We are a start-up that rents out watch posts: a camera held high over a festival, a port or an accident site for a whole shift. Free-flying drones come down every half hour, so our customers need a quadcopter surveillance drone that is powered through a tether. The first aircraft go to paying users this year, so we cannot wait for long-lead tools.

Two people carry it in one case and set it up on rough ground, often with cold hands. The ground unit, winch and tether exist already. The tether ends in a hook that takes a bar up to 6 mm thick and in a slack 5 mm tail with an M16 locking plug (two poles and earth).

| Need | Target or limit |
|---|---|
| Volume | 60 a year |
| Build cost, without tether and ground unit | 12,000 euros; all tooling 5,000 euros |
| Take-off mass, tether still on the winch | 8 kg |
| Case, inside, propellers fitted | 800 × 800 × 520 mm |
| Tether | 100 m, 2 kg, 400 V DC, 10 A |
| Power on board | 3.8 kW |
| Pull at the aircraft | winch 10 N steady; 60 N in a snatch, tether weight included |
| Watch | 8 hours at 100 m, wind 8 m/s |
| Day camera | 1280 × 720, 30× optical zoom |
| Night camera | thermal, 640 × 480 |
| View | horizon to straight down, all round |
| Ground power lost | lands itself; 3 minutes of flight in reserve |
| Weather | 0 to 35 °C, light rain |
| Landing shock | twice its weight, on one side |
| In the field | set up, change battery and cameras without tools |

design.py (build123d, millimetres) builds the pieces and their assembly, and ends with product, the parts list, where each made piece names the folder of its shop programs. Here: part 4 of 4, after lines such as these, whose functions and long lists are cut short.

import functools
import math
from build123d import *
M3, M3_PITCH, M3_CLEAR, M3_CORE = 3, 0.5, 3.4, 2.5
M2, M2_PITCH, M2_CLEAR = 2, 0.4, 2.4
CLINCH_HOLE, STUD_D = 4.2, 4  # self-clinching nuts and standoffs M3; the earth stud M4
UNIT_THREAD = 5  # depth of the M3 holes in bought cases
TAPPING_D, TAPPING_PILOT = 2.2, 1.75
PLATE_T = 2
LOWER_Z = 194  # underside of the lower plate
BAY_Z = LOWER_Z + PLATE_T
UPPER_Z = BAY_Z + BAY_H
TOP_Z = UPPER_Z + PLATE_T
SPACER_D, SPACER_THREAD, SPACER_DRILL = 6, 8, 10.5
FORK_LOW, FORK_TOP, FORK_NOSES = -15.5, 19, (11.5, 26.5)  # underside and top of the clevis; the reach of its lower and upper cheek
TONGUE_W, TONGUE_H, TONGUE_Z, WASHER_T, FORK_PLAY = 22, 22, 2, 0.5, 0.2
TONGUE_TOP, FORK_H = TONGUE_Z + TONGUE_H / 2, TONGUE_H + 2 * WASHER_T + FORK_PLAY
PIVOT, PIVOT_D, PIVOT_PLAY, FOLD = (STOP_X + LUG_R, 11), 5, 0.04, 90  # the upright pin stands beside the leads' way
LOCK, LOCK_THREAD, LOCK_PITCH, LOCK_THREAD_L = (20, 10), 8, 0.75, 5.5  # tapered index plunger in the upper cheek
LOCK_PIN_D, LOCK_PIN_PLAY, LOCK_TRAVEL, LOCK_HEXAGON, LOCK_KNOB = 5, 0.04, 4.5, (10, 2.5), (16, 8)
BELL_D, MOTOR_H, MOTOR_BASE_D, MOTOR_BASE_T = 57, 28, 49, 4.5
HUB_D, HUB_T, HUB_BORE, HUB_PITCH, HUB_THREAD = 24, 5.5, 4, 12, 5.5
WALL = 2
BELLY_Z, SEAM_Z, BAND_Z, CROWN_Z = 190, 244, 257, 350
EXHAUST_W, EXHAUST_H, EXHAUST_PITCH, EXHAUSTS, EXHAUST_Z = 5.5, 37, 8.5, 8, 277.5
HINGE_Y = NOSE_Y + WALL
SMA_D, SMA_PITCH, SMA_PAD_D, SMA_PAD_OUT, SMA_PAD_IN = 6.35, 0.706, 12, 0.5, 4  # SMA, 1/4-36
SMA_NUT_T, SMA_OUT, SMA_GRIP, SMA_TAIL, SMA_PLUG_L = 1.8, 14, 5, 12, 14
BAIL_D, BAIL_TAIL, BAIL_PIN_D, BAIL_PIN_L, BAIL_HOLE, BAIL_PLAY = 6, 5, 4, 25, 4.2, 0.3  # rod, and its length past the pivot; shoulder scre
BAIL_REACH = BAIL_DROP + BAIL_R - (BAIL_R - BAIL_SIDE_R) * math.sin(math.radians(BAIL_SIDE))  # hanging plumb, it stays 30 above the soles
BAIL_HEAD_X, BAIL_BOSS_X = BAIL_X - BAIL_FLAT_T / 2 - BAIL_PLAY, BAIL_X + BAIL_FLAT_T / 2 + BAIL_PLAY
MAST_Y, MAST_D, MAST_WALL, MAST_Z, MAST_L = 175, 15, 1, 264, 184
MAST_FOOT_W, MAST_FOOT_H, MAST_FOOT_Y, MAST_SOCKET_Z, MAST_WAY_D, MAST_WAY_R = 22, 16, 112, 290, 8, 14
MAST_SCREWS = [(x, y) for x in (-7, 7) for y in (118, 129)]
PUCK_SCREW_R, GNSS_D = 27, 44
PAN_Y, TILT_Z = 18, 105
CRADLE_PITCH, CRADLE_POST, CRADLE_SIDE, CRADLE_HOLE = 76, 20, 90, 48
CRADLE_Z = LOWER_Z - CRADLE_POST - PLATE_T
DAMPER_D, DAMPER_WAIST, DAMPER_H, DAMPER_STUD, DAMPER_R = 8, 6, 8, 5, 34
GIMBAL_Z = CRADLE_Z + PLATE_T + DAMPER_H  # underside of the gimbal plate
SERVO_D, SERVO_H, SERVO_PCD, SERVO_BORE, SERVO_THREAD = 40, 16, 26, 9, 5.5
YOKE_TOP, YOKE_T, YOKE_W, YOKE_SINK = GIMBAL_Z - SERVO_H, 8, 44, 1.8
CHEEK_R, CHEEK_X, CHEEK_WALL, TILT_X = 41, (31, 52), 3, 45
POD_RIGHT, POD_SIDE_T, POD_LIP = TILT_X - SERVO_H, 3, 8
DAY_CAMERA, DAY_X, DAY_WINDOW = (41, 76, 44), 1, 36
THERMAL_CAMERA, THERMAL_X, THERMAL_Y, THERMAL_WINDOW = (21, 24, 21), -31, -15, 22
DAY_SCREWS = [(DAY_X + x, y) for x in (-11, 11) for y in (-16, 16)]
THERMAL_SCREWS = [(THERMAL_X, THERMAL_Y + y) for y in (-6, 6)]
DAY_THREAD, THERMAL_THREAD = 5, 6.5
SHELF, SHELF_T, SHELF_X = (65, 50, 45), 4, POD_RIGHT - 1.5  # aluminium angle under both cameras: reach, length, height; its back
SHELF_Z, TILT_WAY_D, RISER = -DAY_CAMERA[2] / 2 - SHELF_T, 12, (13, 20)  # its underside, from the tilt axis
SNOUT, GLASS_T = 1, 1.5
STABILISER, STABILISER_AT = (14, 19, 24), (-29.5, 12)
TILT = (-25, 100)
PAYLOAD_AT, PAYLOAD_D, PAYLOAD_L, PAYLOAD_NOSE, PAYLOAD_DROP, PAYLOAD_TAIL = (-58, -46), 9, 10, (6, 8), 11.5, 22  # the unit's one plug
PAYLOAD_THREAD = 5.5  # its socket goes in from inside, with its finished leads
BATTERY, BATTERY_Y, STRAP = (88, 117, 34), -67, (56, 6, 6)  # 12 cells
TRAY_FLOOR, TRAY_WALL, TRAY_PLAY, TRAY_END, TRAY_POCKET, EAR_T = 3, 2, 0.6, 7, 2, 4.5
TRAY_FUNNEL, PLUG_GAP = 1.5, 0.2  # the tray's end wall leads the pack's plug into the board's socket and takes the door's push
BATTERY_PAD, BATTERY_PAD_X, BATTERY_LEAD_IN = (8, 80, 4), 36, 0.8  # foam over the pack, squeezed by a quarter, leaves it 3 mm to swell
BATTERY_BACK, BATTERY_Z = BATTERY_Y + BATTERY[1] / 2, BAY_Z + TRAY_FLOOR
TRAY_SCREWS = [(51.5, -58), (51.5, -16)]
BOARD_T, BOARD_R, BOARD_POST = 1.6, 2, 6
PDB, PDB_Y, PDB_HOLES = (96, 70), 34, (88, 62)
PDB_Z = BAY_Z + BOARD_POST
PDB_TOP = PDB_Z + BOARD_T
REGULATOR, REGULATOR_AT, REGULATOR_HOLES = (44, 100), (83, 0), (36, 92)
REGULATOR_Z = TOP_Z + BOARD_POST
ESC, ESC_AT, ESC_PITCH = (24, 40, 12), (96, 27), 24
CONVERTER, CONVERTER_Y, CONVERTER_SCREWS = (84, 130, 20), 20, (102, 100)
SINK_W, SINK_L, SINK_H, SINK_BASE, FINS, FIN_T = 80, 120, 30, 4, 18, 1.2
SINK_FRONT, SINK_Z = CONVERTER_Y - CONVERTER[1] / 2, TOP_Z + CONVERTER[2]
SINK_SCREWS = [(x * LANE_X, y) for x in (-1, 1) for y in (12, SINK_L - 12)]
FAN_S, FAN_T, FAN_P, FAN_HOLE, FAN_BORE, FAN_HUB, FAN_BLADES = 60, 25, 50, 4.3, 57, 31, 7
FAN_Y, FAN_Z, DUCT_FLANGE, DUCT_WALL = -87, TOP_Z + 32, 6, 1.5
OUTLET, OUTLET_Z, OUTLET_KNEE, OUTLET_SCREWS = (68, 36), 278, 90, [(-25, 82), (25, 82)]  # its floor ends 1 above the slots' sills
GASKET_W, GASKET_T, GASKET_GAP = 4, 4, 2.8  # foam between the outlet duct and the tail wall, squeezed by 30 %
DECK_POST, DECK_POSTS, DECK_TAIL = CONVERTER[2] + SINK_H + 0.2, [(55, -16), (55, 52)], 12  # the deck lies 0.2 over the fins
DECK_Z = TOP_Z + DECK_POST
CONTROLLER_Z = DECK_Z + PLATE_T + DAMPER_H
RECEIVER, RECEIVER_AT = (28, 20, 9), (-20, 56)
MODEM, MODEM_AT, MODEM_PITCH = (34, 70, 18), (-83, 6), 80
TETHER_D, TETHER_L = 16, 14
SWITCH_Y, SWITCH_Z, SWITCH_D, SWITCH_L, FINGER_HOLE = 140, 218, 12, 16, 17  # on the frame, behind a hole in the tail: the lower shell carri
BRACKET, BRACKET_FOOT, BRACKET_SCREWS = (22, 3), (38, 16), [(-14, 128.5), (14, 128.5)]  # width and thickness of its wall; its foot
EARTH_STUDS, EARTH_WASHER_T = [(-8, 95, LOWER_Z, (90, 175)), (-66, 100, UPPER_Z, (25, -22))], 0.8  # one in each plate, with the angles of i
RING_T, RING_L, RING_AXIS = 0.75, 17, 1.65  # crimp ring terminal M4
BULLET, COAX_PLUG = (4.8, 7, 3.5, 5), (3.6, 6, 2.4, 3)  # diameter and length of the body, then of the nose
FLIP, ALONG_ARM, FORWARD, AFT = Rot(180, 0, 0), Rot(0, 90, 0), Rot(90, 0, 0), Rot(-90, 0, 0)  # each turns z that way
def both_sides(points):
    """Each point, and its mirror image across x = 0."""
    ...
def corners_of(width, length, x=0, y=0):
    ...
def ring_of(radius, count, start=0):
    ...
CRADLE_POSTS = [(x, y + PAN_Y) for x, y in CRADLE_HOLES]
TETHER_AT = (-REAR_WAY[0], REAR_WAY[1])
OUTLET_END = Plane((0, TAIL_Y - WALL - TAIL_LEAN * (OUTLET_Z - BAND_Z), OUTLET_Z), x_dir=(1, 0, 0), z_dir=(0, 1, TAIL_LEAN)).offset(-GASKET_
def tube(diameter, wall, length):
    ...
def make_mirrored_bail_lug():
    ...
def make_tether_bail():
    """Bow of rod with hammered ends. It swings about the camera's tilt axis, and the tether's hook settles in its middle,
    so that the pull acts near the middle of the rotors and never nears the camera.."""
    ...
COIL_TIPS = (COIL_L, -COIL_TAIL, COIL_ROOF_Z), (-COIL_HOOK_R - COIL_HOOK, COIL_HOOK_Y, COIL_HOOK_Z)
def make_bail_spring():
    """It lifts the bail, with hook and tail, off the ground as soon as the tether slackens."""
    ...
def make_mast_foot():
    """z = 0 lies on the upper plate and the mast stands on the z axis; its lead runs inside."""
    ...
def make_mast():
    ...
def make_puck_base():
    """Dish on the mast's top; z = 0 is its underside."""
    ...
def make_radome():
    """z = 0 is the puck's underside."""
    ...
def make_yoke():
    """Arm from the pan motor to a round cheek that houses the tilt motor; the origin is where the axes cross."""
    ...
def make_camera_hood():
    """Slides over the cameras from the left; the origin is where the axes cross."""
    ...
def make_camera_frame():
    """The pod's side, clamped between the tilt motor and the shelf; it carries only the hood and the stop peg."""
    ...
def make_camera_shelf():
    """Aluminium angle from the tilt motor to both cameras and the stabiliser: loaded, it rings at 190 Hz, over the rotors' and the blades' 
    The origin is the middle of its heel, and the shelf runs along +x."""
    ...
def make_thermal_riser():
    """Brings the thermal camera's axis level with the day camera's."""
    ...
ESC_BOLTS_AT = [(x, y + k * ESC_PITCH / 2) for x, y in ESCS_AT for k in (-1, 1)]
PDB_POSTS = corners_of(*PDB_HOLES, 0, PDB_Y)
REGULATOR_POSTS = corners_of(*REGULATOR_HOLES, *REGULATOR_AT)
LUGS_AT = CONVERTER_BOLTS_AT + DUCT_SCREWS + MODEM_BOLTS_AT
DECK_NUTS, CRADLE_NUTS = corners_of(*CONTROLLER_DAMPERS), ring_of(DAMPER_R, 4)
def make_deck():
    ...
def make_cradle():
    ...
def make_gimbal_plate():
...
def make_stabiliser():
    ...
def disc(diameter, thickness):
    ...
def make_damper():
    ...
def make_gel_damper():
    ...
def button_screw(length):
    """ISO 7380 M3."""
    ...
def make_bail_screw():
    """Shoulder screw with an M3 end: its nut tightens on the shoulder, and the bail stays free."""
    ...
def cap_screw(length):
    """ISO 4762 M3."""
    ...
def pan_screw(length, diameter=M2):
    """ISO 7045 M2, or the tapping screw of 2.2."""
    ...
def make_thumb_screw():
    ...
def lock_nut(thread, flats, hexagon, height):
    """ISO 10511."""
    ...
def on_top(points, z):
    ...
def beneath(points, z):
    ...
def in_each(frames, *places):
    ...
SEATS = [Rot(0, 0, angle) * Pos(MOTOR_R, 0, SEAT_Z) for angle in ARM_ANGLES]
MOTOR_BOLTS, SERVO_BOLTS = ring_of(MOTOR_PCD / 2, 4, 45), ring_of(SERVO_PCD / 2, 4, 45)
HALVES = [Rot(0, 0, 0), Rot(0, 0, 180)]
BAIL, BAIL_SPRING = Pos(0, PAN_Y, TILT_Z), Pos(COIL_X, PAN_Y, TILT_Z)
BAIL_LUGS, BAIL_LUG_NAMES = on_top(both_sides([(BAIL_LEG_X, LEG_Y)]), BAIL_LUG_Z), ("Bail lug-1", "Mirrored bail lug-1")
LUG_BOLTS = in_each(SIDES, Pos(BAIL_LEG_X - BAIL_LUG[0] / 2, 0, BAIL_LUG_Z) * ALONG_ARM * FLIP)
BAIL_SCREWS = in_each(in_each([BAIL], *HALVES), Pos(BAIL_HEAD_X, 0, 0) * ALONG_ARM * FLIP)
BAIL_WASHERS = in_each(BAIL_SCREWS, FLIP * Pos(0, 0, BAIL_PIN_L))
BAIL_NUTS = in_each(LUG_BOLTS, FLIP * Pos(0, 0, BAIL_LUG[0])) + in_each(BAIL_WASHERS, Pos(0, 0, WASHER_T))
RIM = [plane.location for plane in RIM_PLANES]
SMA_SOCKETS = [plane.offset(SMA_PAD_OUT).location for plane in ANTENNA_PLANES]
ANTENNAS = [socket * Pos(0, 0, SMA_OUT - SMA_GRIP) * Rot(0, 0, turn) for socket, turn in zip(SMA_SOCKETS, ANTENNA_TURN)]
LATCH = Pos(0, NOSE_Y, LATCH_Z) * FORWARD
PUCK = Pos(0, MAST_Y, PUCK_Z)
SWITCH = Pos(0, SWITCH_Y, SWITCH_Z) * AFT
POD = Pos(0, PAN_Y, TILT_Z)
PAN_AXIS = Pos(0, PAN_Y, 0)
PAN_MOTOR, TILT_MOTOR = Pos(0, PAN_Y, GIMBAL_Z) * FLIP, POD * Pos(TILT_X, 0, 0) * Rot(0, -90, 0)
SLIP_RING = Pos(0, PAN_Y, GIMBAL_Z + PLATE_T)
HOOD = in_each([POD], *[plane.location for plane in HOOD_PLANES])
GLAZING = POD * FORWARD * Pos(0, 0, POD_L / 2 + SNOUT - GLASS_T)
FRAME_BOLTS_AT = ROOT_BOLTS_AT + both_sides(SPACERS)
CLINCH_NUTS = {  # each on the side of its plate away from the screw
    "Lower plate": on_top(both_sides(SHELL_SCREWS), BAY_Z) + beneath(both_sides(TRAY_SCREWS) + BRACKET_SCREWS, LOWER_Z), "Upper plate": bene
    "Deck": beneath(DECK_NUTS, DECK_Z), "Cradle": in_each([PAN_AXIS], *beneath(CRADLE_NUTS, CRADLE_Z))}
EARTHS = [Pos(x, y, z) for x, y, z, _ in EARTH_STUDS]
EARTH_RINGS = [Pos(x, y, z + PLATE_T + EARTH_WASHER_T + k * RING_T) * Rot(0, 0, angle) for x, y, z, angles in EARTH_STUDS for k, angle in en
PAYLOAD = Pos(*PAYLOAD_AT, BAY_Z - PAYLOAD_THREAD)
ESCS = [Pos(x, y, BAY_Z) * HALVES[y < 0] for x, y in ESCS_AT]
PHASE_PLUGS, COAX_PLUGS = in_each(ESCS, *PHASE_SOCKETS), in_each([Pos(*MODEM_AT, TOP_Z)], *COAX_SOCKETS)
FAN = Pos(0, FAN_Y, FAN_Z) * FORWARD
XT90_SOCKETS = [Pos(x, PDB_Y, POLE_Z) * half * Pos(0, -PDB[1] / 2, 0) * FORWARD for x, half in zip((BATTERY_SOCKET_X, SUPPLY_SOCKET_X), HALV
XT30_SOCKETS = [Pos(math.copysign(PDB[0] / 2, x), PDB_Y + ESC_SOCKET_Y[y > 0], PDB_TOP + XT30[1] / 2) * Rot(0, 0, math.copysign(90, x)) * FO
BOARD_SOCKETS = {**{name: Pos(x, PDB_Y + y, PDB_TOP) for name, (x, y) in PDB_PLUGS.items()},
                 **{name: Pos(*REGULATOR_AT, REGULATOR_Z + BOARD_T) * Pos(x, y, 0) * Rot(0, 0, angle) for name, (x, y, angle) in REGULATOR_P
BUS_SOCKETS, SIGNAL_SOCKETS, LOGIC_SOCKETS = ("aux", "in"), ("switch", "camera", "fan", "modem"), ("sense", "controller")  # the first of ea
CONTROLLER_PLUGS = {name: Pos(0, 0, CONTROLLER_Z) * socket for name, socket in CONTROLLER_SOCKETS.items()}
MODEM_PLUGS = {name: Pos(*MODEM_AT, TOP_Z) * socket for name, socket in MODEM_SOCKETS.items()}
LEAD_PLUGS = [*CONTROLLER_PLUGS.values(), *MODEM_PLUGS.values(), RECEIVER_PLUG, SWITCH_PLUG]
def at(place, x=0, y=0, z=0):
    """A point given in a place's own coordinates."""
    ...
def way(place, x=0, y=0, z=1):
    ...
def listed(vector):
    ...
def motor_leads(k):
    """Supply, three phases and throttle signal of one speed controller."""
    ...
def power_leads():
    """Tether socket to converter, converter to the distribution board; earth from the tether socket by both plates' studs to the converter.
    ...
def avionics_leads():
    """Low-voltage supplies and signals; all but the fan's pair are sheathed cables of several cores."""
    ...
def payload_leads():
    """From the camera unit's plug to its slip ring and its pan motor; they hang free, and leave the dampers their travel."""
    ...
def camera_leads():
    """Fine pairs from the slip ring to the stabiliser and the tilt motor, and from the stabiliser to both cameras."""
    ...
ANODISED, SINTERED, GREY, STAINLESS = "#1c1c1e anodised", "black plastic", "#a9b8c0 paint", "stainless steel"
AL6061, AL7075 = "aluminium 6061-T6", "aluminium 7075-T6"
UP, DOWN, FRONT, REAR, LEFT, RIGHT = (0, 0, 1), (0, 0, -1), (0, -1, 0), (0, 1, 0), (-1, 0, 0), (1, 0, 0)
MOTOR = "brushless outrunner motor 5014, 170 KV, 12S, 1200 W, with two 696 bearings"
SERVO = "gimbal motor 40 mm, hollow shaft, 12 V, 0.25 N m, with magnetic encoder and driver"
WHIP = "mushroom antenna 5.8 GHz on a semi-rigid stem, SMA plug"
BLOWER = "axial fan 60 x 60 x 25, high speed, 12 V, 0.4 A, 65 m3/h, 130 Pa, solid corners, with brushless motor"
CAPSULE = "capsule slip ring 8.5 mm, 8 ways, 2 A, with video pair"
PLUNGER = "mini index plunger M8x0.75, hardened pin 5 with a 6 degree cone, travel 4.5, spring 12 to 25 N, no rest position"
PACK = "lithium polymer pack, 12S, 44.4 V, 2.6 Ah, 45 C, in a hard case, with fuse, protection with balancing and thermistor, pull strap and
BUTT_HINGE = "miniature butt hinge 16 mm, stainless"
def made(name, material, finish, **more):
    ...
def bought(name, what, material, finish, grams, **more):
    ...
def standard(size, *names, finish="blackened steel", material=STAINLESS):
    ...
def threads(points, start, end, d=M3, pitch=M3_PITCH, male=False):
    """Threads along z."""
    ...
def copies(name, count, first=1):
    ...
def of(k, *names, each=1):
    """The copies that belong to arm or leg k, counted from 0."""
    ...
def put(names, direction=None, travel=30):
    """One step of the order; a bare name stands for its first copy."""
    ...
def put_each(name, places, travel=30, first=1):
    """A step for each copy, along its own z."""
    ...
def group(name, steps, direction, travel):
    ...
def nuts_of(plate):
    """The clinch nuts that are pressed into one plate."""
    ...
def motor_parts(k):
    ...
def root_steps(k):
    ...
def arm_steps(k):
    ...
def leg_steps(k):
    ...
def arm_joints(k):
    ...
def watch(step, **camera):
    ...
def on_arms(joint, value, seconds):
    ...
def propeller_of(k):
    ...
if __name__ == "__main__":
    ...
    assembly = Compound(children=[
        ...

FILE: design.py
        BAIL_LUGS[1] * make_mirrored_bail_lug(),  # Mirrored bail lug-1
        *[place * button_screw(30) for place in LUG_BOLTS],  # Bail lug screw
        BAIL * make_tether_bail(),  # Tether bail-1
        BAIL_SPRING * make_bail_spring(),  # Bail spring-1
        *[place * make_bail_screw() for place in BAIL_SCREWS],  # Bail screw
        *[place * tube(7, 1.9, WASHER_T) for place in BAIL_WASHERS],  # Bail washer
        *[place * lock_nut(M3, 5.5, 2.4, 4) for place in BAIL_NUTS],  # Bail nut

        Pos(0, MAST_Y, TOP_Z) * make_mast_foot(),  # Mast foot-1
        *[place * cap_screw(20) for place in on_top(MAST_SCREWS, TOP_Z + MAST_FOOT_H)],  # Mast screw
        Pos(0, MAST_Y, MAST_Z) * make_mast(),  # Mast-1
        PUCK * make_puck_base(),  # Puck base-1
        PUCK * Pos(0, 0, WALL) * make_satellite_receiver(),  # Satellite receiver-1
        PUCK * make_radome(),  # Radome-1
        *[PUCK * place * pan_screw(6.5, TAPPING_D) for place in beneath(ring_of(PUCK_SCREW_R, 3, 90), 0)],  # Radome screw

        *[place * tube(SPACER_D, (SPACER_D - M3) / 2, CRADLE_POST) for place in beneath(CRADLE_POSTS, LOWER_Z)],  # Cradle post
        *[place * button_screw(6) for place in on_top(CRADLE_POSTS, BAY_Z)],  # Cradle post screw
        *[place * make_thumb_screw() for place in beneath(CRADLE_POSTS, CRADLE_Z)],  # Thumb screw
        Pos(0, PAN_Y, CRADLE_Z) * make_cradle(),  # Cradle-1
        *[place * make_damper() for place in in_each([PAN_AXIS], *on_top(CRADLE_NUTS, CRADLE_Z + PLATE_T))],  # Damper
        *[place * make_gel_damper() for place in on_top(DECK_NUTS, DECK_Z + PLATE_T)],  # Gel damper
        *[place * panel_nut(5.5, M3, 2.4) for place in in_each([SLIP_RING], *on_top(CRADLE_NUTS, 0)) + on_top(DECK_NUTS, CONTROLLER_Z + PLATE_T)],  # Damper nut
        Pos(0, PAN_Y, GIMBAL_Z) * make_gimbal_plate(),  # Gimbal plate-1
        *[place * make_servo_stator() for place in (PAN_MOTOR, TILT_MOTOR)],  # Gimbal stator
        *[place * make_servo_rotor() for place in (PAN_MOTOR, TILT_MOTOR)],  # Gimbal rotor
        *[SLIP_RING * place * button_screw(6) for place in on_top(SERVO_BOLTS, 0)],  # Pan screw
        SLIP_RING * make_slip_ring_case(),  # Slip ring case-1
        SLIP_RING * make_slip_ring_shaft(),  # Slip ring shaft-1
        POD * make_yoke(),  # Yoke-1
        *[place * button_screw(10) for place in in_each([PAN_MOTOR], *on_top(SERVO_BOLTS, SERVO_H + YOKE_T - YOKE_SINK)) + in_each([TILT_MOTOR], *beneath(SERVO_BOLTS, TILT_X - CHEEK_X[1] + YOKE_SINK))],  # Yoke screw
        POD * make_camera_frame(),  # Camera frame-1
        POD * Pos(SHELF_X, 0, SHELF_Z) * HALVES[1] * make_camera_shelf(),  # Camera shelf-1
        *[TILT_MOTOR * place * button_screw(10) for place in on_top(SERVO_BOLTS, TILT_X - SHELF_X + SHELF_T)],  # Tilt screw
        POD * Pos(DAY_X, 0, 0) * make_day_camera(),  # Day camera-1
        *[POD * place * pan_screw(8) for place in beneath(DAY_SCREWS, SHELF_Z)],  # Day camera screw
        POD * Pos(THERMAL_X, THERMAL_Y, SHELF_Z + SHELF_T) * make_thermal_riser(),  # Thermal riser-1
        POD * Pos(THERMAL_X, THERMAL_Y, 0) * make_thermal_camera(),  # Thermal camera-1
        *[POD * place * pan_screw(20) for place in beneath(THERMAL_SCREWS, SHELF_Z)],  # Thermal camera screw
        POD * Pos(*STABILISER_AT, SHELF_Z + SHELF_T) * make_stabiliser(),  # Stabiliser-1
        POD * make_camera_hood(),  # Camera hood-1
        *[place * pan_screw(6.5, TAPPING_D) for place in HOOD],  # Hood screw
        GLAZING * Pos(DAY_X, 0, 0) * disc(DAY_WINDOW, GLASS_T),  # Day window-1
        GLAZING * Pos(THERMAL_X, 0, 0) * disc(THERMAL_WINDOW, GLASS_T),  # Thermal window-1
        PAYLOAD * make_payload_socket(),  # Payload socket-1
        Pos(*PAYLOAD_AT, LOWER_Z) * FLIP * panel_nut(11, PAYLOAD_D, 2),  # Payload nut-1
        PAYLOAD * make_payload_plug(),  # Payload plug-1

        Pos(*TETHER_AT, LOWER_Z) * make_tether_socket(),  # Tether socket-1
        Pos(*TETHER_AT, BAY_Z) * panel_nut(19, TETHER_D, 2.5),  # Tether nut-1
        *[place * disc(STUD_D, 10) for place in EARTHS],  # Earth stud
        *[place * tube(9, 2.35, EARTH_WASHER_T) for place in in_each(EARTHS, Pos(0, 0, PLATE_T))],  # Earth washer
        *[place * make_ring_terminal() for place in EARTH_RINGS],  # Earth terminal
        *[place * lock_nut(STUD_D, 7, 3.2, 5) for place in in_each(EARTH_RINGS[1::2], Pos(0, 0, RING_T))],  # Earth nut
        Pos(0, SWITCH_Y, BAY_Z) * make_switch_bracket(),  # Switch bracket-1
        *[place * button_screw(8) for place in on_top(BRACKET_SCREWS, BAY_Z + EAR_T)],  # Bracket screw
        SWITCH * make_arming_switch(),  # Arming switch-1
        SWITCH * FLIP * Pos(0, 0, BRACKET[1]) * panel_nut(14, SWITCH_D, 2),  # Switch nut-1
        Pos(0, 0, BAY_Z) * make_battery_tray(),  # Battery tray-1
        *[place * button_screw(8) for place in on_top(both_sides(TRAY_SCREWS), BAY_Z + EAR_T) + on_top(LUGS_AT, TOP_Z + EAR_T)],  # Lug screw
        Pos(0, BATTERY_Y, BATTERY_Z) * make_battery(),  # Battery-1
        *[place * make_battery_pad() for place in beneath(both_sides([(BATTERY_PAD_X, BATTERY_Y)]), UPPER_Z)],  # Battery pad
        XT90_SOCKETS[0] * Pos(0, 0, PLUG_GAP) * make_battery_plug(),  # Battery plug-1
        Pos(0, PDB_Y, PDB_Z) * make_distribution_board(),  # Distribution board-1
        Pos(*REGULATOR_AT, REGULATOR_Z) * make_regulator_board(),  # Regulator board-1
        *[place * tube(CLINCH_HOLE, (CLINCH_HOLE - M3) / 2, PLATE_T + BOARD_POST) for place in on_top(PDB_POSTS, LOWER_Z) + on_top(REGULATOR_POSTS, UPPER_Z)],  # Board standoff
        *[place * button_screw(6) for place in on_top(PDB_POSTS, PDB_TOP) + on_top(REGULATOR_POSTS, REGULATOR_Z + BOARD_T)],  # Board screw
        *[place * make_xt90_socket() for place in XT90_SOCKETS],  # Supply socket
        XT90_SOCKETS[1] * make_xt90_plug(),  # Supply plug-1
        *[place * make_xt30_socket() for place in XT30_SOCKETS],  # Drive socket
        *[place * make_xt30_plug() for place in XT30_SOCKETS],  # Drive plug
        *[BOARD_SOCKETS[name] * make_bus_connector() for name in BUS_SOCKETS],  # Bus connector
        *[BOARD_SOCKETS[name] * make_signal_connector() for name in SIGNAL_SOCKETS],  # Signal connector
        *[BOARD_SOCKETS[name] * make_controller_connector() for name in LOGIC_SOCKETS],  # Controller connector
        *[place * make_speed_controller() for place in ESCS],  # Speed controller
        *[place * round_plug(*BULLET) for place in PHASE_PLUGS],  # Phase plug
        *[place * button_screw(6) for place in beneath(ESC_BOLTS_AT, LOWER_Z)],  # Speed controller screw
        Pos(0, CONVERTER_Y, TOP_Z) * make_converter(),  # Converter-1
        Pos(0, SINK_FRONT, SINK_Z) * make_heat_sink(),  # Heat sink-1
        *[Pos(0, SINK_FRONT, 0) * place * cap_screw(8) for place in on_top(SINK_SCREWS, SINK_Z + SINK_BASE)],  # Sink screw
        Pos(0, FAN_Y, FAN_Z) * make_duct(),  # Duct-1
        FAN * make_fan_frame(),  # Fan frame-1
        FAN * make_fan_rotor(),  # Fan rotor-1
        *[FAN * place * cap_screw(30) for place in on_top(corners_of(FAN_P, FAN_P), FAN_T)],  # Fan screw
        Location() * make_outlet_duct(),  # Outlet duct-1
        OUTLET_END.location * make_outlet_gasket(),  # Outlet gasket-1
        *[place * pan_screw(6.5, TAPPING_D) for place in on_top(OUTLET_SCREWS, DECK_Z + PLATE_T)],  # Outlet screw
        *[place * make_deck_post() for place in on_top(both_sides(DECK_POSTS), TOP_Z)],  # Deck post
        Pos(0, 0, DECK_Z) * make_deck(),  # Deck-1
        *[place * button_screw(8) for place in beneath(both_sides(DECK_POSTS), UPPER_Z) + on_top(both_sides(DECK_POSTS), DECK_Z + PLATE_T)],  # Deck screw
        Pos(0, 0, CONTROLLER_Z) * make_flight_controller(),  # Flight controller-1
        Pos(*RECEIVER_AT, DECK_Z + PLATE_T) * make_receiver(),  # Receiver-1
        Pos(*MODEM_AT, TOP_Z) * make_modem(),  # Modem-1
        *[place * make_lead_plug() for place in LEAD_PLUGS],  # Lead plug
        *[place * round_plug(*COAX_PLUG) for place in COAX_PLUGS],  # Coaxial plug
    ])

    CENTRE = [(0, 0)]
    ON_DISTRIBUTION = [*copies("Supply socket", 2), *copies("Drive socket", 4), *of(0, "Bus connector", "Signal connector", "Controller connector")]
    ON_REGULATOR = [*of(1, "Bus connector", "Controller connector"), *copies("Signal connector", 3, 2)]
    product = {
        "name": "Tethered surveillance quadcopter",
        "yearly": 60,
        "balances": True,  # it flies
        "pieces": {
            **made("Lower plate", AL7075, ANODISED), **made("Upper plate", AL7075, ANODISED), **made("Deck", AL7075, ANODISED),
            **made("Cradle", AL7075, ANODISED), **made("Gimbal plate", AL7075, ANODISED), **made("Prop washer", AL7075, ANODISED),
            **made("Spacer", AL6061, "aluminium"), **made("Deck post", AL6061, "aluminium"), **made("Leg core", AL6061, "aluminium"),
            **made("Arm root", AL6061, ANODISED, threads=threads([LOCK], TONGUE_Z + FORK_H / 2, FORK_TOP, LOCK_THREAD, LOCK_PITCH)),
            **made("Arm socket", AL6061, ANODISED), **made("Motor mount", AL6061, ANODISED), **made("Leg socket", AL6061, ANODISED),
            **made("Hinge pin", "stainless steel 420", STAINLESS),
            **made("Tether bail", "stainless steel 304", STAINLESS), **made("Bail lug", "PA12", SINTERED), **made("Mirrored bail lug", "PA12", SINTERED),
            **made("Bail spring", "stainless spring steel 301", STAINLESS, flexible=True), **made("Battery pad", "foam", "black rubber"), **made("Outlet gasket", "foam", "black rubber"),
            **made("Arm tube", AL7075, ANODISED), **made("Arm sleeve", AL6061, "aluminium"), **made("Leg", AL6061, ANODISED), **made("Skid", AL7075, ANODISED), **made("Mast", AL6061, ANODISED),
            **made("Heat sink", "aluminium 6063-T6", "aluminium"), **made("Camera shelf", "aluminium 6063-T6", ANODISED),
            **made("Canopy", "PA12", GREY), **made("Lower shell", "PA12", GREY), **made("Door", "PA12", GREY),
            **made("Latch knob", "PA12", SINTERED), **made("Tee", "PA12", SINTERED), **made("Mast foot", "PA12", SINTERED), **made("Puck base", "PA12", SINTERED), **made("Radome", "PA12", SINTERED),
            **made("Yoke", "PA12", SINTERED), **made("Camera frame", "PA12", SINTERED), **made("Camera hood", "PA12", SINTERED), **made("Battery tray", "PA12", SINTERED), **made("Duct", "PA12", SINTERED),
            **made("Outlet duct", "PA12", SINTERED), **made("Thermal riser", "PA12", SINTERED), **made("Switch bracket", "PA12", SINTERED),
            **made("Fold bush", "PA12", SINTERED), **made("Socket bush", "PA12", SINTERED),
            **made("Latch cam", "stainless steel 304", STAINLESS), **made("Door pad", "foam", "black rubber"), **made("Foot", "rubber EPDM", "black rubber"), **made("Skid cap", AL6061, ANODISED),
            **made("Distribution board", "FR4", "green plastic"), **made("Regulator board", "FR4", "green plastic"),

            **bought("Motor base", MOTOR, "aluminium", ANODISED, 30, threads=threads(MOTOR_BOLTS, 0, MOTOR_BASE_T)),
            **bought("Motor stator", MOTOR, "steel", "blackened steel", 87),
            **bought("Motor windings", MOTOR, "copper", "copper", 62),
            **bought("Motor bearing", MOTOR, "steel", "steel", 4),
            **bought("Motor bell", MOTOR, "aluminium", ANODISED, 80, threads=threads(ring_of(HUB_PITCH / 2, 2), MOTOR_H, MOTOR_H - HUB_THREAD)),
            **bought("Propeller ccw", "carbon propeller 18 x 6.1 inch, anticlockwise", "carbon-epoxy", "#3a3d3e plastic", 38),
            **bought("Propeller cw", "carbon propeller 18 x 6.1 inch, clockwise", "carbon-epoxy", "#3a3d3e plastic", 38),
            **bought("Speed controller", "brushless speed controller, 14S, 60 V, 25 A, sealed, freewheeling without regenerative braking", "aluminium", ANODISED, 32, threads=threads(ring_of(ESC_PITCH / 2, 2, 90), 0, UNIT_THREAD)),
            **bought("Converter", "isolated DC converter, 400 V to 50 V, 3.8 kW, potted, with sealed terminal boxes, input fuse and thermal cut-out", "aluminium", "aluminium", 620,
                     threads=threads([(x, y - CONVERTER[1] / 2) for x, y in SINK_SCREWS], CONVERTER[2], CONVERTER[2] - UNIT_THREAD)),
            **bought("Battery", PACK, "plastic", "#24365c plastic", 780), **bought("Battery plug", PACK, "nylon", "yellow plastic", 7),
            **bought("Fan frame", BLOWER, "plastic", "black plastic", 46), **bought("Fan rotor", BLOWER, "plastic", "black plastic", 32),
            **bought("Flight controller", "flight controller, 5 V, 3 W, with inertial sensors and barometer", "plastic", "#c8641e plastic", 65),
            **bought("Receiver", "radio control receiver, 2.4 GHz, 5 V", "plastic", "black plastic", 8),
            **bought("Modem", "video and data modem, 5.8 GHz, 12 V, 7 W", "aluminium", "aluminium", 75),
            **bought("Satellite receiver", "satellite receiver module with patch antenna and compass, 5 V", "ceramic", "#b9a37a plastic", 24),
            **bought("Antenna", WHIP, "plastic", "black plastic", 7),
            **bought("Antenna plug", WHIP, "brass", "brass", 4, threads=threads(CENTRE, 0, SMA_GRIP, SMA_D, SMA_PITCH)),
            **bought("Antenna socket", "SMA bulkhead jack, 1/4-36, for 1.8 mm coaxial cable", "brass", "brass", 4, threads=threads(CENTRE, 0, SMA_OUT, SMA_D, SMA_PITCH, True)),
            **bought("Antenna boot", "nylon spacer sleeve 6.5 x 8.5 x 6, black", "nylon", "black plastic", 0.2),
            **bought("Antenna nut", "thin panel nut 1/4-36, hexagon 7.9, 1.8 thick, brass", "brass", "brass", 0.4, threads=threads(CENTRE, 0, SMA_NUT_T, SMA_D, SMA_PITCH)),
            **bought("Tether socket", "locking panel socket M16, 2 poles and earth, touch-proof, IP67, with potted leads, 500 V, 12 A", "brass", "chrome", 22, threads=threads(CENTRE, 0, TETHER_L, TETHER_D, 1, True)),
            **bought("Tether nut", "thin panel nut M16x1, hexagon 19, 2.5 thick, brass", "brass", "chrome", 2.4, threads=threads(CENTRE, 0, 2.5, TETHER_D, 1)),
            **bought("Arming switch", "sealed latching push switch M12, 60 V, 0.5 A, gold contacts, with a keyed socket in its back", "brass", "chrome", 10, threads=threads(CENTRE, 0, -10, SWITCH_D, 0.75, True)),
            **bought("Switch nut", "thin panel nut M12x0.75, hexagon 14, 2 thick, brass", "brass", "chrome", 1, threads=threads(CENTRE, 0, 2, SWITCH_D, 0.75)),
            **bought("Lock body", PLUNGER, "stainless steel", "blackened steel", 2.5, threads=threads(CENTRE, 0, -LOCK_THREAD_L, LOCK_THREAD, LOCK_PITCH, True)),
            **bought("Lock plunger", PLUNGER, "hardened steel pin with a PA6 knob", "black plastic", 4),
            **bought("Lock seat", "hardened taper bush for a conical index pin 5, outside 7, 4 long, stainless", "stainless steel 420, hardened", STAINLESS, 0.7),
            **bought("Gimbal stator", SERVO, "aluminium", ANODISED, 40, threads=threads(SERVO_BOLTS, 0, SERVO_THREAD)),
            **bought("Gimbal rotor", SERVO, "aluminium", ANODISED, 30, threads=threads(SERVO_BOLTS, SERVO_H, SERVO_H - SERVO_THREAD)),
            **bought("Slip ring case", CAPSULE, "plastic", "black plastic", 2), **bought("Slip ring shaft", CAPSULE, "plastic", "black plastic", 1),
            **bought("Day camera", "zoom camera block, 1280 x 720, 30 x optical, 12 V, 4 W", "aluminium", "aluminium", 230,
                     threads=threads([(x - DAY_X, y) for x, y in DAY_SCREWS], -DAY_CAMERA[2] / 2, DAY_THREAD - DAY_CAMERA[2] / 2, M2, M2_PITCH)),
            **bought("Thermal camera", "thermal camera core, 640 x 480, with lens, 5 V, 1 W", "aluminium", ANODISED, 35,
                     threads=threads([(0, y - THERMAL_Y) for _, y in THERMAL_SCREWS], -THERMAL_CAMERA[2] / 2, THERMAL_THREAD - THERMAL_CAMERA[2] / 2, M2, M2_PITCH)),
            **bought("Stabiliser", "gimbal controller with inertial sensor and video encoder, 12 V, 2 W", "plastic", "black plastic", 12),
            **bought("Day window", "optical window 36 x 1.5, coated glass", "glass", "clear", 3.8),
            **bought("Thermal window", "infrared window 22 x 1.5, germanium", "glass", "#4a4452 plastic", 3),
            **bought("Damper", "silicone vibration mount 8 x 8, studs M3 x 5", "silicone", "#3c6ec8 rubber", 1.2,
                     threads=threads(CENTRE, 0, -DAMPER_STUD, male=True) + threads(CENTRE, DAMPER_H, DAMPER_H + DAMPER_STUD, male=True)),
            **bought("Gel damper", "silicone gel vibration mount 8 x 8, waist 4, 0.4 N/mm, for 10 to 30 g, studs M3 x 5", "silicone", "white rubber", 1,
                     threads=threads(CENTRE, 0, -DAMPER_STUD, male=True) + threads(CENTRE, DAMPER_H, DAMPER_H + DAMPER_STUD, male=True)),
            **bought("Belly leaf", BUTT_HINGE, "stainless steel", STAINLESS, 2), **bought("Door leaf", BUTT_HINGE, "stainless steel", STAINLESS, 2),
            **bought("Supply socket", "XT90PW board socket, 90 A", "nylon", "yellow plastic", 8), **bought("Supply plug", "XT90 cable plug, 90 A", "nylon", "yellow plastic", 7),
            **bought("Drive socket", "XT30PW board socket, 30 A", "nylon", "yellow plastic", 1.5), **bought("Drive plug", "XT30 cable plug, 30 A", "nylon", "yellow plastic", 1.2),
            **bought("Signal connector", "XH board socket with its keyed plug, 3 ways, 3 A", "nylon", "white plastic", 0.6),
            **bought("Bus connector", "VH board socket with its latching plug, 2 ways, 10 A", "nylon", "white plastic", 1.2),
            **bought("Controller connector", "PH board socket with its keyed plug, 4 ways, 2 A", "nylon", "white plastic", 0.4),
            **bought("Lead plug", "keyed signal plug, 4 ways, 1.25 mm pitch, 2 A", "nylon", "white plastic", 0.1),
            **bought("Phase plug", "bullet plug 3.5 mm in its insulating sleeve, 40 A", "brass", "black plastic", 0.7),
            **bought("Coaxial plug", "MMCX plug, straight, for 1.8 mm coaxial cable", "brass", "gold", 0.5),
            **bought("Payload socket", "push-pull panel socket M9, rear-mounted, keyed, 9 poles, 2 A", "brass", "chrome", 5, threads=threads(CENTRE, 0, PAYLOAD_THREAD, PAYLOAD_D, 0.5, True)),
            **bought("Payload nut", "thin panel nut M9x0.5, hexagon 11, 2 thick, brass", "brass", "chrome", 0.7, threads=threads(CENTRE, 0, 2, PAYLOAD_D, 0.5)),
            **bought("Payload plug", "push-pull elbow plug, keyed, self-latching, 9 poles, 2 A", "brass", "blackened steel", 13),
            **bought("Earth terminal", "insulated ring terminal for an M4 stud, crimped on 1 mm2", "copper, tinned", "tin", 0.6),
            **bought("Grommet", "oval rubber grommet for a slot 31 x 17, opening 27 x 13, 2 mm panel", "rubber", "black rubber", 2.2),
            **bought("Pivot washer", "ptfe washer M5, 5.3 x 10 x 0.5", "PTFE", "white plastic", 0.1),
            **bought("Wave washer", "wave spring washer 8 x 14 x 0.15, for 8 mm shaft, free height 1.08, 25 N, stainless", "stainless spring steel 301", "bright steel", 0.12, flexible=True),
            **bought("Cam washer", "large washer M2.5, 2.7 x 8 x 0.5, stainless", "stainless steel", STAINLESS, 0.2),
            **bought("Lead bush", "nylon cable bush for a 10 mm hole, bore 8, flange 12, 7 long", "nylon", "black plastic", 0.3),
            **bought("Bail screw", "shoulder screw, shoulder 4 x 25, thread M3 x 7, head 7 x 3, stainless", "stainless steel", STAINLESS, 3.7, threads=threads(CENTRE, -BAIL_PIN_L, -BAIL_PIN_L - 7, male=True)),
            **bought("Cradle post", "aluminium round spacer M3 x 20, threaded, outside 6", "aluminium", ANODISED, 1.2, threads=threads(CENTRE, 0, CRADLE_POST)),
            **bought("Thumb screw", "knurled thumb screw M3 x 6, low, head 12 x 2.5, with nylon locking patch", "stainless steel", "blackened steel", 2.5, threads=threads(CENTRE, 0, -6, male=True)),

            **standard("ISO7380 M3x4", "Clocking screw"),
            **standard("ISO7380 M3x6", "Board screw", "Cradle post screw", "Pan screw", "Speed controller screw"), **standard("ISO7380 M3x6", "Rim screw", finish=STAINLESS),
            **standard("ISO7380 M3x8", "Frame screw", "Leg screw", "Deck screw", "Belly screw", "Lug screw", "Bracket screw"), **standard("ISO7380 M3x10", "Yoke screw", "Tilt screw", "Leg bolt"),
            **standard("ISO7380 M3x12", "Prop screw", finish=STAINLESS), **standard("ISO7380 M3x20", "Clamp screw", finish=STAINLESS),
            **standard("ISO4762 M3x8", "Motor screw", "Sink screw"), **standard("ISO4762 M3x12", "Socket screw"), **standard("ISO4762 M3x20", "Mast screw"), **standard("ISO4762 M3x30", "Fan screw"),
            **standard("ISO7045 M2x5", "Hinge screw", finish=STAINLESS), **standard("ISO7045 M2x8", "Day camera screw"), **standard("ISO7045 M2x20", "Thermal camera screw"),
            **standard("TAPPING 2.2x6.5", "Cam screw", "Belly leaf screw", "Radome screw", "Hood screw", "Outlet screw"),
            **standard("ISO4032 M3", "Damper nut"), **standard("ISO4032 M2", "Hinge nut", finish=STAINLESS),
            **standard("INSERT M3x4", "Insert", finish="brass", material="brass"), **standard("DIN6799 4", "Pin clip"), **standard("ISO4026 M4x6", "Stop screw"),
            **standard("ISO7380 M3x30", "Bail lug screw"), **standard("ISO7089 M3", "Bail washer", finish=STAINLESS), **standard("ISO10511 M3", "Bail nut", finish=STAINLESS),
            **standard("CLINCH M3", "Clinch nut", finish=STAINLESS), **standard("STANDOFF M3x8", "Board standoff", finish=STAINLESS), **standard("STUD M4x10", "Earth stud", finish=STAINLESS),  # hardened grade, for 7075
            **standard("ISO7089 M4", "Earth washer", finish=STAINLESS), **standard("ISO10511 M4", "Earth nut", finish=STAINLESS),
        },

        "bodies": {
            "frame": ["Lower plate-1"],
            **{f"arm {k + 1}": [*of(k, "Arm socket", "Socket screw", "Arm tube", "Arm sleeve", "Motor mount", "Clocking screw"), *of(k, "Clamp screw", each=2), *of(k, "Motor screw", each=4), *motor_parts(k),
                                *of(k, "Socket bush", "Lead bush", "Lock seat"), *of(k + 4, "Clocking screw")] for k in range(4)},
            **{f"rotor {k + 1}": [*of(k, "Motor bell", "Prop washer"), propeller_of(k), *of(k, "Prop screw", each=2)] for k in range(4)},
            **{f"lock {k + 1}": of(k, "Lock plunger") for k in range(4)},
            "bail": ["Tether bail-1"],
            "door": ["Door-1", "Door pad-1", *copies("Door leaf", 2), *copies("Hinge screw", 4), *copies("Hinge nut", 4), "Wave washer-1"],
            "latch": of(0, "Latch knob", "Latch cam", "Cam washer", "Cam screw"),
            "battery": of(0, "Battery", "Battery plug"),
            "fan": ["Fan rotor-1"],
            "yoke": ["Yoke-1", "Gimbal rotor-1", "Gimbal stator-2", "Slip ring shaft-1", *copies("Yoke screw", 8)],
            "camera": ["Gimbal rotor-2", *of(0, "Camera frame", "Camera shelf", "Camera hood", "Day camera", "Thermal riser", "Thermal camera", "Stabiliser", "Day window", "Thermal window"),
                       *of(0, "Tilt screw", "Day camera screw", each=4), *copies("Thermal camera screw", 2), *copies("Hood screw", 3)],
        },
        "joins": [
            *[[*of(k, "Arm tube", other), how] for k in range(4) for other, how in (("Arm socket", "clamp"), ("Motor mount", "clamp"), ("Arm sleeve", "glue"))],
            *[[*of(k, *pair), "glue"] for k in range(4) for pair in (("Fold bush", "Arm root"), ("Socket bush", "Arm socket"), ("Lead bush", "Motor mount"))],
            *[[*of(k, "Lock seat", "Arm socket"), "press"] for k in range(4)],
            *[[*of(k, name), f"{tube}-{k // 2 + 1}", how] for k in range(4) for name, tube, how in (("Foot", "Skid", "press"), ("Skid cap", "Skid", "glue"), ("Leg core", "Leg", "glue"))],
            *[[*of(k, "Tee", name), "glue"] for k in range(2) for name in ("Leg", "Skid")],
            *[[*of(0, *pair), "glue"] for pair in (("Mast", "Mast foot"), ("Mast", "Puck base"), ("Door pad", "Door"), ("Day window", "Camera hood"), ("Thermal window", "Camera hood"))],
            *[[nut, f"{plate}-1", "press"] for plate in CLINCH_NUTS for nut in nuts_of(plate)],
            ["Earth stud-1", "Lower plate-1", "press"], ["Earth stud-2", "Upper plate-1", "press"], *[[pad, "Upper plate-1", "glue"] for pad in copies("Battery pad", 2)],
            ["Outlet gasket-1", "Outlet duct-1", "glue"], ["Stabiliser-1", "Camera shelf-1", "glue"],
            *[[standoff, "Lower plate-1" if k < 4 else "Upper plate-1", "press"] for k, standoff in enumerate(copies("Board standoff", 8))],
            # the inserts are melted in
            *[[insert, "Lower shell-1" if k < len(RIM) else "Duct-1", "press"] for k, insert in enumerate(copies("Insert", len(RIM) + 4))],
            # foam tape holds both receivers and a dab of silicone the slip ring, so that each can be changed
            *[[*of(0, *pair), "glue"] for pair in (("Satellite receiver", "Puck base"), ("Receiver", "Deck"), ("Slip ring case", "Gimbal plate"), ("Slip ring shaft", "Yoke"))],
            *[[socket, "Distribution board-1", "solder"] for socket in ON_DISTRIBUTION],
            *[[socket, "Regulator board-1", "solder"] for socket in ON_REGULATOR],
            # plugs hold by their own contacts or latches and pull out by hand
            *[[*of(k, "Lead plug"), f"{unit}-1", "press"] for k, unit in enumerate(["Flight controller"] * len(CONTROLLER_PLUGS) + ["Modem"] * len(MODEM_PLUGS) + ["Receiver", "Arming switch"])],
            *[[*of(k, f"{kind} plug", f"{kind} socket"), "press"] for kind, count in (("Drive", 4), ("Payload", 1)) for k in range(count)], ["Supply plug-1", "Supply socket-2", "press"],
            *[[plug, *of(k, "Speed controller"), "press"] for k in range(4) for plug in of(k, "Phase plug", each=3)],
            *[[plug, "Modem-1", "press"] for plug in copies("Coaxial plug", 2)],
        ],
        "joints": [
            *[joint for k in range(4) for joint in arm_joints(k)],
            {"name": "pan", "type": "hinge", "on": "frame", "moves": "yoke", "at": [0, PAN_Y, YOKE_TOP], "axis": listed(UP), "range": [-180, 180]},
            {"name": "tilt", "type": "hinge", "on": "yoke", "moves": "camera", "at": [POD_RIGHT, PAN_Y, TILT_Z], "axis": listed(RIGHT), "range": list(TILT)},
            {"name": "fan", "type": "hinge", "on": "frame", "moves": "fan", "at": listed(at(FAN)), "axis": listed(FRONT)},
            {"name": "door", "type": "hinge", "on": "frame", "moves": "door", "at": [0, HINGE_Y, BELLY_Z], "axis": listed(RIGHT), "range": [0, 180], "after": {"latch": 90}, "holds_by": ["Latch cam-1", "Canopy-1"]},
            {"name": "latch", "type": "hinge", "on": "door", "moves": "latch", "at": listed(at(LATCH)), "axis": listed(FRONT), "range": [0, 90], "holds_by": ["Wave washer-1", "Latch cam-1"]},
            {"name": "bail", "type": "hinge", "on": "frame", "moves": "bail", "at": listed(at(BAIL)), "axis": listed(LEFT), "range": [0, 180], "holds_by": "load"},
            {"name": "battery", "type": "slide", "on": "frame", "moves": "battery", "at": [0, BATTERY_Y, BATTERY_Z], "axis": listed(FRONT), "range": [0, BATTERY[1] + 30],
             "after": {"latch": 90, "door": 180}, "comes_out": True, "holds_by": ["Door pad-1", "Battery-1"]},
        ],
        "stops": [
            # each stop screw is set with thread locker until the plunger's cone wedges the arm on it, its knob 1 mm clear; turned out a little, it takes up wear
            *[{"joint": f"fold {k + 1}", "at": angle, "between": of(k, "Arm socket", stop)} for k in range(4) for angle, stop in ((0, "Stop screw"), (FOLD, "Arm root"))],
            *[{"joint": "latch", "at": angle, "between": ["Latch cam-1", "Door-1"]} for angle in (0, 90)],
            *[{"joint": "bail", "at": angle, "between": ["Tether bail-1", "Bail lug-1"]} for angle in (0, 180)],
            {"joint": "door", "at": 0, "between": ["Door-1", "Lower shell-1"]},
            {"joint": "door", "at": 180, "between": ["Door-1", "Lower shell-1"]},
            {"joint": "battery", "at": 0, "between": ["Battery-1", "Battery tray-1"]},
        ],
        "springs": [{"copy": "Bail spring-1", "from": ["frame", listed(at(BAIL_SPRING, *COIL_TIPS[0]))], "to": ["bail", listed(at(BAIL_SPRING, *COIL_TIPS[1]))]}],
        "drives": [  # a rotor motor gives 0.056 N m an ampere: 16 A without end, 25 A at its controller's limit
            *[{"joint": f"rotor {k + 1}", "by": of(k, "Motor stator", "Motor bell"), "rated": 0.9, "peak": 1.4, "speed": 6500 * 6} for k in range(4)],
            *[{"joint": joint, "by": of(k, "Gimbal stator", "Gimbal rotor"), "rated": 0.12, "peak": 0.25, "speed": 90} for k, joint in enumerate(("pan", "tilt"))],
            {"joint": "fan", "by": ["Fan frame-1", "Fan rotor-1"], "rated": 0.003, "peak": 0.005, "speed": 6800 * 6},
        ],
        # 100 m of tether, which the aircraft lifts only as it climbs; its pull acts through the bail's axis.
        "tools": [{"on": "Tether bail-1", "at": listed(at(BAIL)), "payload_kg": 2}],
        # Rails
        #   400 V, 10 A: ground unit, tether, tether socket, orange and blue pair, the converter's fused input. The green leads earth both plates, each at its own bare stud, and the converter.
        #   50 V, 36 A in hover on the whole tether and 73 A at full thrust: the converter by an XT90 pair, and the fused battery (82 A at 44.4 V) by its own XT90 plug, to the
        #     distribution board. Each feeds it through its own ideal diode, so that neither can short the other. The main switch's MOSFETs lie in the common return, their
        #     gates held at 12 V behind 3.6 k; they charge the bus in 0.15 s at under 1 A. The converter keeps the battery at 49.7 V. Both boards are conformally coated.
        #   A 5 A fuse on the bus guards the regulator board's lead. On that board each converter has a fuse of its own, so that no 12 V fault reaches the flight controller.
        #   12 V, 2.4 A: behind 1.5 A at 50 V; by red leads, each with its own fuse, to the payload socket (2 A), the modem (1 A) and the fan (1 A).
        #   5 V, 1.5 A: behind 1 A at 50 V; by a red lead to the flight controller, which feeds both receivers.
        # Loads and inputs
        #   Rotor motors 1 to 4: speed controllers 1 to 4, 18 A each by an XT30 pair; three phase leads through root and tube, sleeved at the fold; white throttle lead from the flight controller.
        #   Pan motor and encoder: own driver, grey lead from the payload plug. Tilt motor and encoder: own driver, fine pair from the slip ring. No axis has a brake.
        #   Day and thermal camera: stabiliser; their video leaves by slip ring, payload plug and a black lead to the modem, and by two coaxial leads to the antennas.
        #   Satellite receiver and compass: flight controller, black lead in the mast. Backup receiver and modem: flight controller, grey leads.
        #   Converter's voltage, battery's voltage and bus current: distribution board, ahead of the ideal diodes and at the shunts; yellow lead to the flight controller,
        #     which lands when the converter falls under 47 V and does not start with the battery under 48 V.
        #   Arming switch: distribution board, grey lead with a plug at each end, which stays in the frame. Closed, it shuts the main switch off and cuts all drives and avionics from both sources, whatever the flight
        #     controller does; a lead that breaks in flight leaves the rotors running.
        # Air: in at the nose and the belly's rim, through fan, fins and the gasketed outlet duct, out at the tail. At 1.8 kW the converter loses 110 W, and on thermal paste
        # the sink should hold it about 40 K over the air.
        "cables": [*power_leads(), *[wire for k in range(4) for wire in motor_leads(k)], *avionics_leads(), *payload_leads(), *camera_leads()],
        "order": [
            put("Lower plate"), put(nuts_of("Lower plate")[:8], UP), put(nuts_of("Lower plate")[8:] + copies("Board standoff", 4) + ["Earth stud-1"], DOWN),
            *[step for k in range(4) for step in root_steps(k)], put(copies("Spacer", 6) + copies("Speed controller", 4), UP),
            put(copies("Frame screw", len(FRAME_BOLTS_AT)) + copies("Speed controller screw", 8), DOWN),
            put(copies("Cradle post", 4) + copies("Leg socket", 2) + ["Tether socket"], DOWN),
            put(copies("Cradle post screw", 4) + copies("Leg screw", 8) + of(0, "Tether nut", "Payload socket"), UP), put("Payload nut", DOWN),
            *[put(name, UP) for name in ("Earth washer-1", *copies("Earth terminal", 2), "Earth nut-1")],
            *group("switch", [put("Switch bracket"), put("Arming switch", REAR), put("Switch nut", FRONT), put(f"Lead plug-{len(LEAD_PLUGS)}", FRONT)], UP, 30),
            put("Battery tray", UP, 10), put(copies("Lug screw", 4) + copies("Bracket screw", 2), UP),
            *group("distribution", [put("Distribution board"), put(ON_DISTRIBUTION, UP), put("Supply plug", REAR, 8), *put_each("Drive plug", XT30_SOCKETS, 8)], UP, 50),
            put(copies("Board screw", 4), UP),
            *[step for k in range(4) for step in arm_steps(k)],
            *group("upper plate", [put("Upper plate"), put(nuts_of("Upper plate") + copies("Board standoff", 4, 5) + copies("Battery pad", 2) + ["Earth stud-2"], DOWN),
                                   put(copies("Deck post", 4) + copies("Grommet", 4), UP), put(copies("Deck screw", 4), DOWN)], UP, 30),
            put(copies("Frame screw", len(FRAME_BOLTS_AT), len(FRAME_BOLTS_AT) + 1), UP),
            *[put(name, UP) for name in ("Earth washer-2", *copies("Earth terminal", 2, 3), "Earth nut-2")],
            *group("mast", [put("Puck base"), put("Satellite receiver", UP), put("Radome", UP), put(copies("Radome screw", 3), DOWN), put("Mast", DOWN), put("Mast foot", DOWN, 40)], UP, 40),
            put(["Converter", "Modem"], UP, 60), put("Heat sink", UP, 40), put(copies("Sink screw", 4) + copies("Mast screw", 4), UP),
            *group("fan", [put("Duct"), put(copies("Insert", 4, len(RIM) + 1), FRONT), put(["Fan frame", "Fan rotor"], FRONT), put(copies("Fan screw", 4), FRONT, 35)], UP, 70),
            put(copies("Lug screw", 8, 5), UP),
            *group("regulator", [put("Regulator board"), put(ON_REGULATOR, UP)], UP, 30), put(copies("Board screw", 4, 5), UP),
            *group("deck", [put("Deck"), put(nuts_of("Deck") + ["Outlet duct-1"], DOWN), put(copies("Outlet screw", 2), UP), put("Outlet gasket", REAR)], UP, 40),
            put(copies("Deck screw", 4, 5) + copies("Gel damper", 4) + ["Receiver"], UP), put("Flight controller", UP), put(copies("Damper nut", 4, 5), UP),
            *put_each("Lead plug", LEAD_PLUGS[:-1], 12), put(copies("Coaxial plug", 2), UP),
            *group("lower shell", [put("Lower shell"), *put_each("Insert", RIM, 10)], DOWN, 110), put(copies("Belly screw", 8), DOWN),
            *[step for k in range(2) for step in leg_steps(k)],
            put("Bail spring", LEFT, 25), put("Tether bail", DOWN, 20), *put_each("Bail screw", BAIL_SCREWS, 40), *put_each("Bail washer", BAIL_WASHERS, 10), *put_each("Bail nut", BAIL_NUTS[2:], 15, 3),
            *group("camera unit", [
                put("Gimbal plate"), put(["Gimbal stator", "Gimbal rotor"], DOWN), put(copies("Pan screw", 4), UP), put(["Slip ring case", "Slip ring shaft"], UP),
                *group("cradle", [put("Cradle"), put(nuts_of("Cradle"), DOWN), put(copies("Damper", 4), UP)], DOWN, 30), put(copies("Damper nut", 4), UP),
                put("Yoke", DOWN), put(copies("Yoke screw", 4), DOWN),
                *group("camera frame", [put(["Gimbal stator-2", "Gimbal rotor-2"]), put("Camera frame", LEFT), put("Camera shelf", LEFT), put(copies("Tilt screw", 4), LEFT),
                                        put("Day camera", FRONT, 90), put(["Thermal riser", "Stabiliser"], UP), put("Thermal camera", UP)], LEFT, 30),
                put(copies("Yoke screw", 4, 5), RIGHT), put(copies("Day camera screw", 4) + copies("Thermal camera screw", 2), DOWN),
                *group("hood", [put("Camera hood"), put(["Day window", "Thermal window"], FRONT)], LEFT, 80), *put_each("Hood screw", HOOD)], DOWN, 30),
            *[{"put": [screw], "path": [[0, 0, -12], [0, math.copysign(100, y - PAN_Y), 0]]} for screw, (x, y) in zip(copies("Thumb screw", 4), CRADLE_POSTS)],
            put("Payload plug", DOWN, 15),
            put(["Battery", "Battery plug"], FRONT, BATTERY[1] + 35),
            *group("door", [put("Door"), put("Latch knob", FRONT), put(["Wave washer", "Door pad"], REAR), put("Latch cam", REAR), put("Cam washer", REAR), put("Cam screw", REAR),
                            put(copies("Belly leaf", 2) + copies("Door leaf", 2), REAR), put(copies("Hinge screw", 4), FRONT), put(copies("Hinge nut", 4), REAR)], FRONT, 30),
            put(copies("Belly leaf screw", 4), DOWN),
            {"group": "canopy", "steps": [put("Canopy"), *[put(f"Antenna socket-{k + 1}", -way(place)) for k, place in enumerate(SMA_SOCKETS)],
                                          *put_each("Antenna boot", SMA_SOCKETS), *put_each("Antenna nut", SMA_SOCKETS)]},
            {"put": ["@canopy"], "path": [[0, 0, 95], [0, -300, 0]]},
            *put_each("Rim screw", RIM), *[put(of(k, "Antenna plug", "Antenna"), way(place)) for k, place in enumerate(ANTENNAS)],
            put([propeller_of(k) for k in range(4)], UP), put(copies("Prop washer", 4), UP), put(copies("Prop screw", 8), UP),
        ],
        "show": [
            {"move": {"bail": 90}, "seconds": 0.5}, watch(1, pan=-120, tilt=-20), watch(2, pan=60, tilt=90), watch(3, pan=0, tilt=0), {"move": {"bail": 0}, "seconds": 0.3},
            *[step for angle in (FOLD, 0) for step in (on_arms("lock", LOCK_TRAVEL, 0.2), on_arms("fold", angle, 0.9), on_arms("lock", 0, 0.2))]],
        "spec": {
            "grams": 6900,
            "size": [None, None, 455], "volts": 400, "watts": 3800,
            "flows": [{"of": "air", "in": [0, FAN_Y + DUCT_FLANGE, FAN_Z], "out": listed(at(OUTLET_END.location, EXHAUST_PITCH / 2, 0, GASKET_GAP + WALL / 2))}],
            "loads": [{"on": "Motor base-1", "newtons": 42, "way": listed(UP), "at": listed(at(SEATS[0]))},  # full thrust of one rotor
                      {"on": "Tether bail-1", "newtons": 60, "way": listed(REAR), "at": listed(at(BAIL, 0, BAIL_REACH))},
                      *[{"on": lug, "newtons": 30, "way": listed(DOWN), "at": listed(at(BAIL, x))} for lug, x in zip(BAIL_LUG_NAMES, (BAIL_BOSS_X, -BAIL_BOSS_X))]],
        },
    }
